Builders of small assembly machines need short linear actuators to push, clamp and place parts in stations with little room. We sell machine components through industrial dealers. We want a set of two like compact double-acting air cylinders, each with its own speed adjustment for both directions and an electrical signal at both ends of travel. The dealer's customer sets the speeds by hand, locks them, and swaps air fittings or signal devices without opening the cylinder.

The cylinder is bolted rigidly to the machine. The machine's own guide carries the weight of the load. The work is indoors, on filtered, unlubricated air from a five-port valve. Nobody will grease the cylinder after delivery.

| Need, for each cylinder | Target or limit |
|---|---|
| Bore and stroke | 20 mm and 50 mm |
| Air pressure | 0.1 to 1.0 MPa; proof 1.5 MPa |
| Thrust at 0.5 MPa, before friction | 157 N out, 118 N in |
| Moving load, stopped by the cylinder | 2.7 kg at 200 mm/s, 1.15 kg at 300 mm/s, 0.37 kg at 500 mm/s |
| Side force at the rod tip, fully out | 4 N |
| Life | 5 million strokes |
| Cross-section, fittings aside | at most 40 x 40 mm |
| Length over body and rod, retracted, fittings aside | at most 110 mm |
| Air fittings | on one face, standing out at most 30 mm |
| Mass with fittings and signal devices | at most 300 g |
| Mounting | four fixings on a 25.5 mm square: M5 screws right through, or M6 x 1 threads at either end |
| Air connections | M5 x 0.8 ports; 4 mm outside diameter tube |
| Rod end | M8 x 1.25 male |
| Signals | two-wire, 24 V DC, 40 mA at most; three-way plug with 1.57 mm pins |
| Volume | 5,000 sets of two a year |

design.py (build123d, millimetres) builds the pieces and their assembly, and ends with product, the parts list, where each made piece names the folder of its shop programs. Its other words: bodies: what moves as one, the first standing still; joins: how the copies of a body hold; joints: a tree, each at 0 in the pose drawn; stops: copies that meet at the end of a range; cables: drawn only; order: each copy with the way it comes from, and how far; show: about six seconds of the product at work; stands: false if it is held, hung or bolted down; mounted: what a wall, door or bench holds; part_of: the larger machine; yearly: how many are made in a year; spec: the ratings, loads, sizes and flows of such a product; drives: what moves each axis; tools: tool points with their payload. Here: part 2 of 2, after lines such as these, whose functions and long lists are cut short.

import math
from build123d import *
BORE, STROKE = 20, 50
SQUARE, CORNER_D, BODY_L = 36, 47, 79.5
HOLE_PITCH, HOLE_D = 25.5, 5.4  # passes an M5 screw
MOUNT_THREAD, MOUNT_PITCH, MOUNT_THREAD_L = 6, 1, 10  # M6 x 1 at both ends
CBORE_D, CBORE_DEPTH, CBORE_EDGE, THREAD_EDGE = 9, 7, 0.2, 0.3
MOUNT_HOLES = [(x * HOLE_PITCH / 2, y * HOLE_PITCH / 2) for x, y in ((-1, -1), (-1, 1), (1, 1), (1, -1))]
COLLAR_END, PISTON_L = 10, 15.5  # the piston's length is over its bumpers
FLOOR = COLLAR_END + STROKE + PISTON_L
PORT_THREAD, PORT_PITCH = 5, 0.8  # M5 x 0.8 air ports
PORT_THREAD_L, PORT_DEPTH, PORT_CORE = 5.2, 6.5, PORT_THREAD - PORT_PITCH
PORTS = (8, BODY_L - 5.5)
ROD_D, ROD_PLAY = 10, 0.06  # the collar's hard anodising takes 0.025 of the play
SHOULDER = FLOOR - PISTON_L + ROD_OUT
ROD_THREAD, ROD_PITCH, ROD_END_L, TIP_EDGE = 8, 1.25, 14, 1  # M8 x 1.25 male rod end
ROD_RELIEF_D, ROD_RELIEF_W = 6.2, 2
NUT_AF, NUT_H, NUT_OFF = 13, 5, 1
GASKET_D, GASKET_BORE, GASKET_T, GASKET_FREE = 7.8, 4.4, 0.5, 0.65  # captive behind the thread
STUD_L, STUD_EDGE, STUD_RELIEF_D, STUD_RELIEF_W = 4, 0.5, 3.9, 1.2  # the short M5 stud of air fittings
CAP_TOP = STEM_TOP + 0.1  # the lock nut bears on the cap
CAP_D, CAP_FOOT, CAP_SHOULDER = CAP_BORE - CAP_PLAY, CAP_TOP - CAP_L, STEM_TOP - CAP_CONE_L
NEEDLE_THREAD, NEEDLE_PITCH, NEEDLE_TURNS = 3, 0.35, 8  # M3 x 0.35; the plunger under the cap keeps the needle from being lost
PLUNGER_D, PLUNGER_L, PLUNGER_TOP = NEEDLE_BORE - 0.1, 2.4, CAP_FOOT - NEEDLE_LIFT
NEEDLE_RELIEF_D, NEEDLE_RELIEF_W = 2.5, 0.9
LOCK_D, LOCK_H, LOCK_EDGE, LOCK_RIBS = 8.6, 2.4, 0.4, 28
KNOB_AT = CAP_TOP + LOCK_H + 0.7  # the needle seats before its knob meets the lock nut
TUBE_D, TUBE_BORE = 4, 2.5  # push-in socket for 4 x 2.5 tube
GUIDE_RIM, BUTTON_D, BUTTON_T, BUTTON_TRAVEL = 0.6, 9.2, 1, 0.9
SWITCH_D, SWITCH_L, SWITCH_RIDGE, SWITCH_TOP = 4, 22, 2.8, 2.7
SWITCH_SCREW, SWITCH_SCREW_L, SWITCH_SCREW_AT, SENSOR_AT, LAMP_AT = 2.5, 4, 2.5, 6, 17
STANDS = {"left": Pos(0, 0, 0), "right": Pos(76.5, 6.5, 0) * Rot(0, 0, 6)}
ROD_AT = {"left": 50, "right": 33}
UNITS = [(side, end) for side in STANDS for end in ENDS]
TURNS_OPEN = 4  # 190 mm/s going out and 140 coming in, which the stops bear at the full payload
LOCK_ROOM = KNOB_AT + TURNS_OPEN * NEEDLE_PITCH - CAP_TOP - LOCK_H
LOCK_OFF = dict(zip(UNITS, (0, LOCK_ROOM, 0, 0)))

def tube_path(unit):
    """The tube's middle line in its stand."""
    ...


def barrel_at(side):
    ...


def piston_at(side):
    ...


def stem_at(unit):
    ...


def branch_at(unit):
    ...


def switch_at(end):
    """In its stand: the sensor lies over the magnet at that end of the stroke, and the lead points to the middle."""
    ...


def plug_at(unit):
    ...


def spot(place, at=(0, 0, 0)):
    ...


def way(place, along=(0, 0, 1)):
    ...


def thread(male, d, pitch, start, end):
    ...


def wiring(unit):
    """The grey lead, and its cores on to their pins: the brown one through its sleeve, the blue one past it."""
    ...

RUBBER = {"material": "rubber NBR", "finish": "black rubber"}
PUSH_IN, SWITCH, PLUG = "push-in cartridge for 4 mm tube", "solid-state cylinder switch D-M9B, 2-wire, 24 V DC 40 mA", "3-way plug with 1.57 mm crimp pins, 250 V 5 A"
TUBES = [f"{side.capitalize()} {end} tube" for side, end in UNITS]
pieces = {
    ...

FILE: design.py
    "Rod seal": {"bought": "pneumatic U-ring rod seal 10 x 14 x 2.8 NBR", **RUBBER},
    "Piston seal": {"bought": "double-acting pneumatic piston seal 20 x 14 x 2.2 NBR", **RUBBER},
    "Collar ring": {"bought": "ORING 18x1.2", **RUBBER},
    "Swivel ring": {"bought": "ORING 5.5x1", **RUBBER},
    "Upper swivel ring": {"bought": "ORING 6x1", **RUBBER},
    "Needle ring": {"bought": "ORING 1.8x1", **RUBBER},
    "Tube ring": {"bought": "ORING 4x1", **RUBBER},
    "Cup seal": {"bought": "cup seal 4.8 x 7.2 x 1.3 NBR", **RUBBER},
    "Port gasket": {"bought": "M5 port gasket, NBR on steel", **RUBBER},
    "Tube guide": {"bought": PUSH_IN, "material": "stainless steel 304", "finish": "stainless steel"},
    "Gripper": {"bought": PUSH_IN, "material": "stainless spring steel 301", "finish": "stainless steel", "flexible": True},
    "Release button": {"bought": PUSH_IN, "material": "acetal (POM)", "finish": "black plastic"},
    **{tube: {"bought": "polyurethane tube 4 x 2.5", "material": "TPU", "finish": "black plastic", "tube": TUBE_D} for tube in TUBES},
    "Switch": {"bought": SWITCH, "material": "PBT-GF30", "finish": "light grey plastic"},
    "Switch board": {"bought": SWITCH, "material": "FR4", "finish": "green plastic"},
    "Switch lamp": {"bought": SWITCH, "material": "PC", "finish": "red plastic"},
    "Switch screw": {"bought": "ISO4026 M2.5x4"},
    "Plug": {"bought": PLUG, "material": "PA6", "finish": "#e6e2d6 plastic"},
    "Plug pin": {"bought": PLUG, "material": "brass C260", "finish": "tin"},
    "Lead marker": {"bought": "cable marker sleeve 3.6", "material": "PVC", "finish": "white plastic"},
    "Core sleeve": {"bought": "wire marker sleeve 2.7", "material": "PVC", "finish": "white plastic"},
    **{tie: {"bought": "cable tie 2 mm", "material": "PA6", "finish": "black plastic", "flexible": True} for tie in ("Tube tie", "Elbow tie", "Loop tie")},
}
pieces["Body"]["threads"] = [
    *[thread(False, PORT_THREAD, PORT_PITCH, (-SQUARE / 2, 0, -at), (PORT_THREAD_L - SQUARE / 2, 0, -at)) for at in PORTS],
    *[thread(False, MOUNT_THREAD, MOUNT_PITCH, (*hole, z + into * CBORE_DEPTH), (*hole, z + into * (CBORE_DEPTH + MOUNT_THREAD_L))) for hole in MOUNT_HOLES for z, into in ((0, -1), (-BODY_L, 1))]]
pieces["Rod"]["threads"] = [thread(True, ROD_THREAD, ROD_PITCH, (0, 0, SHOULDER + ROD_END_L), (0, 0, SHOULDER + ROD_RELIEF_W))]
pieces["Rod nut"]["threads"] = [thread(False, ROD_THREAD, ROD_PITCH, (0, 0, 0), (0, 0, NUT_H))]
pieces["Stem"]["threads"] = [thread(True, PORT_THREAD, PORT_PITCH, (0, 0, -STUD_L), (0, 0, GASKET_T - STUD_RELIEF_W))]
pieces["Cap"]["threads"] = [thread(False, NEEDLE_THREAD, NEEDLE_PITCH, (0, 0, CAP_FOOT), (0, 0, CAP_TOP))]
pieces["Needle"]["threads"] = [thread(True, NEEDLE_THREAD, NEEDLE_PITCH, (0, 0, KNOB_AT), (0, 0, PLUNGER_TOP + NEEDLE_RELIEF_W))]
pieces["Lock nut"]["threads"] = [thread(False, NEEDLE_THREAD, NEEDLE_PITCH, (0, 0, 0), (0, 0, LOCK_H))]
pieces["Switch"]["threads"] = [thread(False, SWITCH_SCREW, 0.45, (SWITCH_SCREW_AT, 0, SWITCH_TOP), (SWITCH_SCREW_AT, 0, -SWITCH_D / 2))]

bodies, joins, joints, stops, drives, tools, flows = {"barrels": ["Body-1", "Body-2"]}, [], [], [], [], [], []
steps = {side: [] for side in STANDS}
PRESSURE, MOST_PRESSURE, PROOF_PRESSURE = 0.5, 1.0, 1.5  # MPa
AREA = math.pi * BORE ** 2 / 4  # at 0.5 MPa it gives 157 N going out; less the rod, 118 N coming in
# The stops are rated at 0.055 J, so the speed falls with the load: the needles are set and locked for the full payload, and opened only for a lighter one.
STOP_JOULES, PAYLOAD_AT_SPEED = 0.055, {200: 2.7, 300: 1.15, 500: 0.37}  # mm/s: kg
SIDE_LOAD = 4
GREASE = "lithium soap grease NLGI 2"  # for life, on bore, rod, collar lands and every seal
BUMPER_TOOL = "tapered sleeve that closes the ring's foot, and a tube that pushes it home"


def put(*copies, along=None, travel=20, **words):
    return {"put": list(copies), **({"from": along, "travel": travel} if along else {}), **words}


def strokes(left, right, seconds):
    return {"move": {"left stroke": left - ROD_AT["left"], "right stroke": right - ROD_AT["right"]}, "seconds": seconds}


for n, side in enumerate(STANDS, 1):
    out, back, stroke = way(barrel_at(side)), way(barrel_at(side), (0, 0, -1)), f"{side} stroke"
    ends = [-ROD_AT[side], STROKE - ROD_AT[side]]
    front_bumper, rear_bumper = f"Bumper-{2 * n - 1}", f"Bumper-{2 * n}"
    bodies[f"{side} rod"] = [f"{piece}-{n}" for piece in ("Rod", "Piston", "Magnet")] + [front_bumper, rear_bumper]
    bodies[f"{side} rod nut"] = [f"Rod nut-{n}"]
    bodies[f"{side} seal"] = [f"Piston seal-{n}"]
    joins += [[f"Rod-{n}", f"Piston-{n}", "stake"], [f"Rod-{n}", f"Piston-{n}", "glue"], [front_bumper, f"Piston-{n}", "snap"], [rear_bumper, f"Piston-{n}", "snap"]]
    joints += [{"name": stroke, "type": "slide", "on": "barrels", "moves": f"{side} seal", "at": spot(piston_at(side)), "axis": out, "range": ends},
               {"name": f"{side} spin", "type": "hinge", "on": f"{side} seal", "moves": f"{side} rod", "at": spot(piston_at(side)), "axis": out, "holds_by": [f"Piston seal-{n}", f"Piston-{n}"]},
               {"name": f"{side} nut", "type": "screw", "on": f"{side} rod", "moves": f"{side} rod nut", "at": spot(piston_at(side)), "axis": out, "pitch": ROD_PITCH,
                "range": [-360 * NUT_OFF / ROD_PITCH, 360 * (ROD_END_L - NUT_OFF) / ROD_PITCH], "comes_out": True}]
    stops += [{"joint": stroke, "at": at, "between": pair} for at, pair in zip(ends, ([rear_bumper, f"Body-{n}"], [front_bumper, f"Collar-{n}"]))]
    # Rated at 0.5 MPa, peak at 1 MPa, going out; coming in it gives three quarters of each.
    drives.append({"joint": stroke, "by": [f"Body-{n}", f"Piston seal-{n}"], "rated": round(AREA * PRESSURE), "peak": round(AREA * MOST_PRESSURE), "speed": max(PAYLOAD_AT_SPEED)})
    tools.append({"on": f"Rod-{n}", "at": spot(piston_at(side), (0, 0, SHOULDER + ROD_END_L)), "payload_kg": max(PAYLOAD_AT_SPEED.values()),
                  "payload_kg_at_speed": PAYLOAD_AT_SPEED, "stop_joules": STOP_JOULES, "side_newtons": SIDE_LOAD})
    steps[side] += [
        put(f"Body-{n}"),
        {"group": f"{side} piston", "steps": [put(f"Piston-{n}"), put(f"Rod-{n}", along=out), put(f"Magnet-{n}", along=way(piston_at(side), (-1, 0, 0))), put(f"Piston seal-{n}", along=back),
                                              put(rear_bumper, along=back, tool=BUMPER_TOOL), put(front_bumper, along=out, travel=90, tool=BUMPER_TOOL)]},
        put(f"@{side} piston", along=out, travel=90, grease=GREASE, tool="tapered guide over the circlip groove"),
        {"group": f"{side} collar", "steps": [put(f"Collar-{n}"), put(f"Rod seal-{n}", along=back, grease=GREASE, tool="three-finger tool that folds the seal, lips inward"),
                                              put(f"Collar ring-{n}", along=back, grease=GREASE)]},
        put(f"@{side} collar", along=out, travel=90, grease=GREASE, tool="fitting sleeve over thread and flats"), put(f"Circlip-{n}", along=out, travel=90), put(f"Rod nut-{n}", along=out)]

for n, unit in enumerate(UNITS, 1):
    name, tube, rings = " ".join(unit), f"{TUBES[n - 1]}-1", [f"Swivel ring-{n}", f"Upper swivel ring-{n}"]
    out, back, branch, middle = way(stem_at(unit)), way(stem_at(unit), (0, 0, -1)), way(branch_at(unit), (1, 0, 0)), spot(stem_at(unit))
    turns = [-360 * TURNS_OPEN, 360 * (NEEDLE_TURNS - TURNS_OPEN)]
    run = [round(360 * (z - LOCK_OFF[unit]) / NEEDLE_PITCH, 1) for z in (0, LOCK_ROOM)]
    cartridge = [f"{piece}-{n}" for piece in ("Tube guide", "Gripper", "Release button")]
    bodies[f"{name} needle"] = [f"Needle-{n}", f"Knob-{n}", f"Needle ring-{n}"]
    bodies[f"{name} lock nut"] = [f"Lock nut-{n}"]
    bodies[f"{name} elbow"] = [f"Elbow-{n}", f"Tube ring-{n}", *cartridge[:2], tube]
    bodies[f"{name} button"] = cartridge[2:]
    joins += [[f"Stem-{n}", f"Cap-{n}", "stake"], [f"Elbow-{n}", f"Stem-{n}", "snap"], [f"Needle-{n}", f"Knob-{n}", "press"], [f"Tube guide-{n}", f"Elbow-{n}", "press"],
              [f"Gripper-{n}", tube, "clamp"], [f"Gripper-{n}", f"Tube guide-{n}", "press"]]
    joints += [
        {"name": f"{name} needle", "type": "screw", "on": "barrels", "moves": f"{name} needle", "at": middle, "axis": out, "pitch": NEEDLE_PITCH, "range": turns,
         "after": {f"{name} lock": run[1]}, "holds_by": [f"Needle ring-{n}", f"Stem-{n}"]},
        {"name": f"{name} lock", "type": "screw", "on": f"{name} needle", "moves": f"{name} lock nut", "at": middle, "axis": out, "pitch": NEEDLE_PITCH, "range": run},
        {"name": f"{name} swivel", "type": "hinge", "on": "barrels", "moves": f"{name} elbow", "at": middle, "axis": out, "holds_by": [rings[0], f"Elbow-{n}"],
         **({"range": [-180, 180]} if unit[1] == "rear" else {})},  # all swivel without end, but the rear ones have leads tied on
        {"name": f"{name} release", "type": "slide", "on": f"{name} elbow", "moves": f"{name} button", "at": spot(branch_at(unit)), "axis": branch, "range": [-BUTTON_TRAVEL, 0],
         "holds_by": [f"Gripper-{n}", f"Release button-{n}"]}]
    stops += [{"joint": f"{name} needle", "at": at, "between": [f"Needle-{n}", f"{piece}-{n}"]} for at, piece in zip(turns, ("Stem", "Cap"))]
    stops += [{"joint": f"{name} lock", "at": at, "between": [f"Lock nut-{n}", f"{piece}-{n}"]} for at, piece in zip(run, ("Cap", "Knob"))]
    chamber = (COLLAR_END + 5 if unit[1] == "front" else FLOOR - 5, STROKE / 2 - ROD_AT[unit[0]])
    # The exhaust, which the needle meters and shuts; incoming air passes the cup seal at any setting.
    flows.append({"of": "air", "bar": 10 * MOST_PRESSURE, "in": spot(barrel_at(unit[0]), (0, (BORE + ROD_D) / 4, -chamber[0])), "out": spot(STANDS[unit[0]], tube_path(unit) @ 0.97),
                  "open": {f"{unit[0]} stroke": chamber[1], f"{name} needle": turns[1]},
                  "shut": {f"{unit[0]} stroke": chamber[1], f"{name} lock": run[1], f"{name} needle": turns[0]}, "bore": 1.4})
    switch_frame = STANDS[unit[0]] * switch_at(unit[1])
    steps[unit[0]] += [
        {"group": f"{name} needle", "steps": [put(f"Cap-{n}"), put(f"Needle-{n}", along=back), put(f"Needle ring-{n}", along=back, grease=GREASE)]},
        {"group": f"{name} elbow", "steps": [put(f"Elbow-{n}"), put(f"Tube ring-{n}", along=branch, grease=GREASE), put(*cartridge, along=branch)]},
        {"group": f"{name} controller", "steps": [put(f"@{name} needle"), put(f"Stem-{n}", along=back), put(f"Lock nut-{n}", along=out), put(f"Knob-{n}", along=out),
                                                  *[put(seal, along=back, grease=GREASE, tool="fitting cone over stud and lands") for seal in (rings[1], f"Cup seal-{n}", rings[0])],
                                                  put(f"@{name} elbow", along=back), put(f"Port gasket-{n}", along=back)]},
        put(f"@{name} controller", along=out, travel=8),
        put(f"Switch-{n}", f"Switch board-{n}", f"Switch lamp-{n}", along=way(switch_frame, (-1, 0, 0)), travel=35), put(f"Switch screw-{n}", along=out, travel=5)]

order = [*steps["left"], {"group": "right cylinder", "steps": steps["right"]}, put("@right cylinder", along=[0, 0, 1], travel=45)]
for n, unit in enumerate(UNITS, 1):
    stand = STANDS[unit[0]]
    order += [put(f"{TUBES[n - 1]}-1", along=way(branch_at(unit), (1, 0, 0)), travel=12),
              put(f"Lead marker-{n}", in_place="threaded"), put(f"Core sleeve-{n}", in_place="threaded"),
              put(f"Plug-{n}", f"Plug pin-{2 * n - 1}", f"Plug pin-{2 * n}", along=way(stand * plug_at(unit), (0, 0, -1)), travel=5)]
order += [put(tie, in_place="tied") for tie in ("Tube tie-1", "Tube tie-2", "Elbow tie-1", "Loop tie-1")]
bodies["left rear elbow"] += ["Tube tie-1", "Elbow tie-1"]
bodies["right rear elbow"] += ["Tube tie-2"]
joins += [["Tube tie-1", "Left rear tube-1", "tie"], ["Tube tie-2", "Right rear tube-1", "tie"], ["Elbow tie-1", "Elbow-2", "tie"]]

product = {
    "name": "Compact pneumatic cylinders, bore 20, stroke 50", "yearly": 5000, "pieces": pieces, "bodies": bodies, "joins": joins, "joints": joints, "stops": stops,
    "drives": drives, "tools": tools, "order": order,
    # Air: 0.1 to 1.0 MPa from the host machine's five-port valve, through the rear tube to go out and the front tube to come in; its dump valve is the stop.
    # 24 V DC from the host machine's inputs, 40 mA at most for each switch: pin at the plug's pointed side, brown core, switch, blue core, other outer pin.
    # Switches 1 and 3 report "out" through plugs 1 and 3; switches 2 and 4 report "in" through plugs 2 and 4.
    "cables": [wire for unit in UNITS for wire in wiring(unit)],
    "stands": False, "mounted": ["Body-1", "Body-2"], "part_of": "assembly machine",
    "show": [
        strokes(0, 0, 0.8), strokes(STROKE, 0, 0.6), strokes(STROKE, STROKE, 0.6), strokes(0, STROKE, 0.6), strokes(0, 0, 0.6),
        {"move": {"left front lock": 360, "right spin": 90}, "seconds": 0.5},
        {"move": {"left front needle": -360}, "seconds": 0.6},
        strokes(ROD_AT["left"], ROD_AT["right"], 1.7)],
    "spec": {
        "grams": 495,
        "volts": 24, "flows": flows,
        "mates": [[f"{piece}-{n}", face] for n in (1, 2) for piece, face in (("Body", f"holes {HOLE_PITCH}"), ("Body", "M6"), ("Body", "M5"), ("Rod", "M8"))],
        "work": [{"drive": f"{side} stroke", "by": "fluid", "out": f"{side} stroke", "travel": STROKE, "newtons": 0.75 * AREA * PRESSURE, "rated": AREA * PRESSURE} for side in STANDS],
        "loads": [load for n, side in enumerate(STANDS, 1) for load in (
            {"in": f"Body-{n}", "bar": 10 * PROOF_PRESSURE},
            {"on": f"Rod-{n}", "newtons": round(PROOF_PRESSURE * AREA), "way": way(barrel_at(side))},
            {"on": f"Rod-{n}", "newtons": SIDE_LOAD, "way": [0, 0, -1], "at": tools[n - 1]["at"]})]},
}
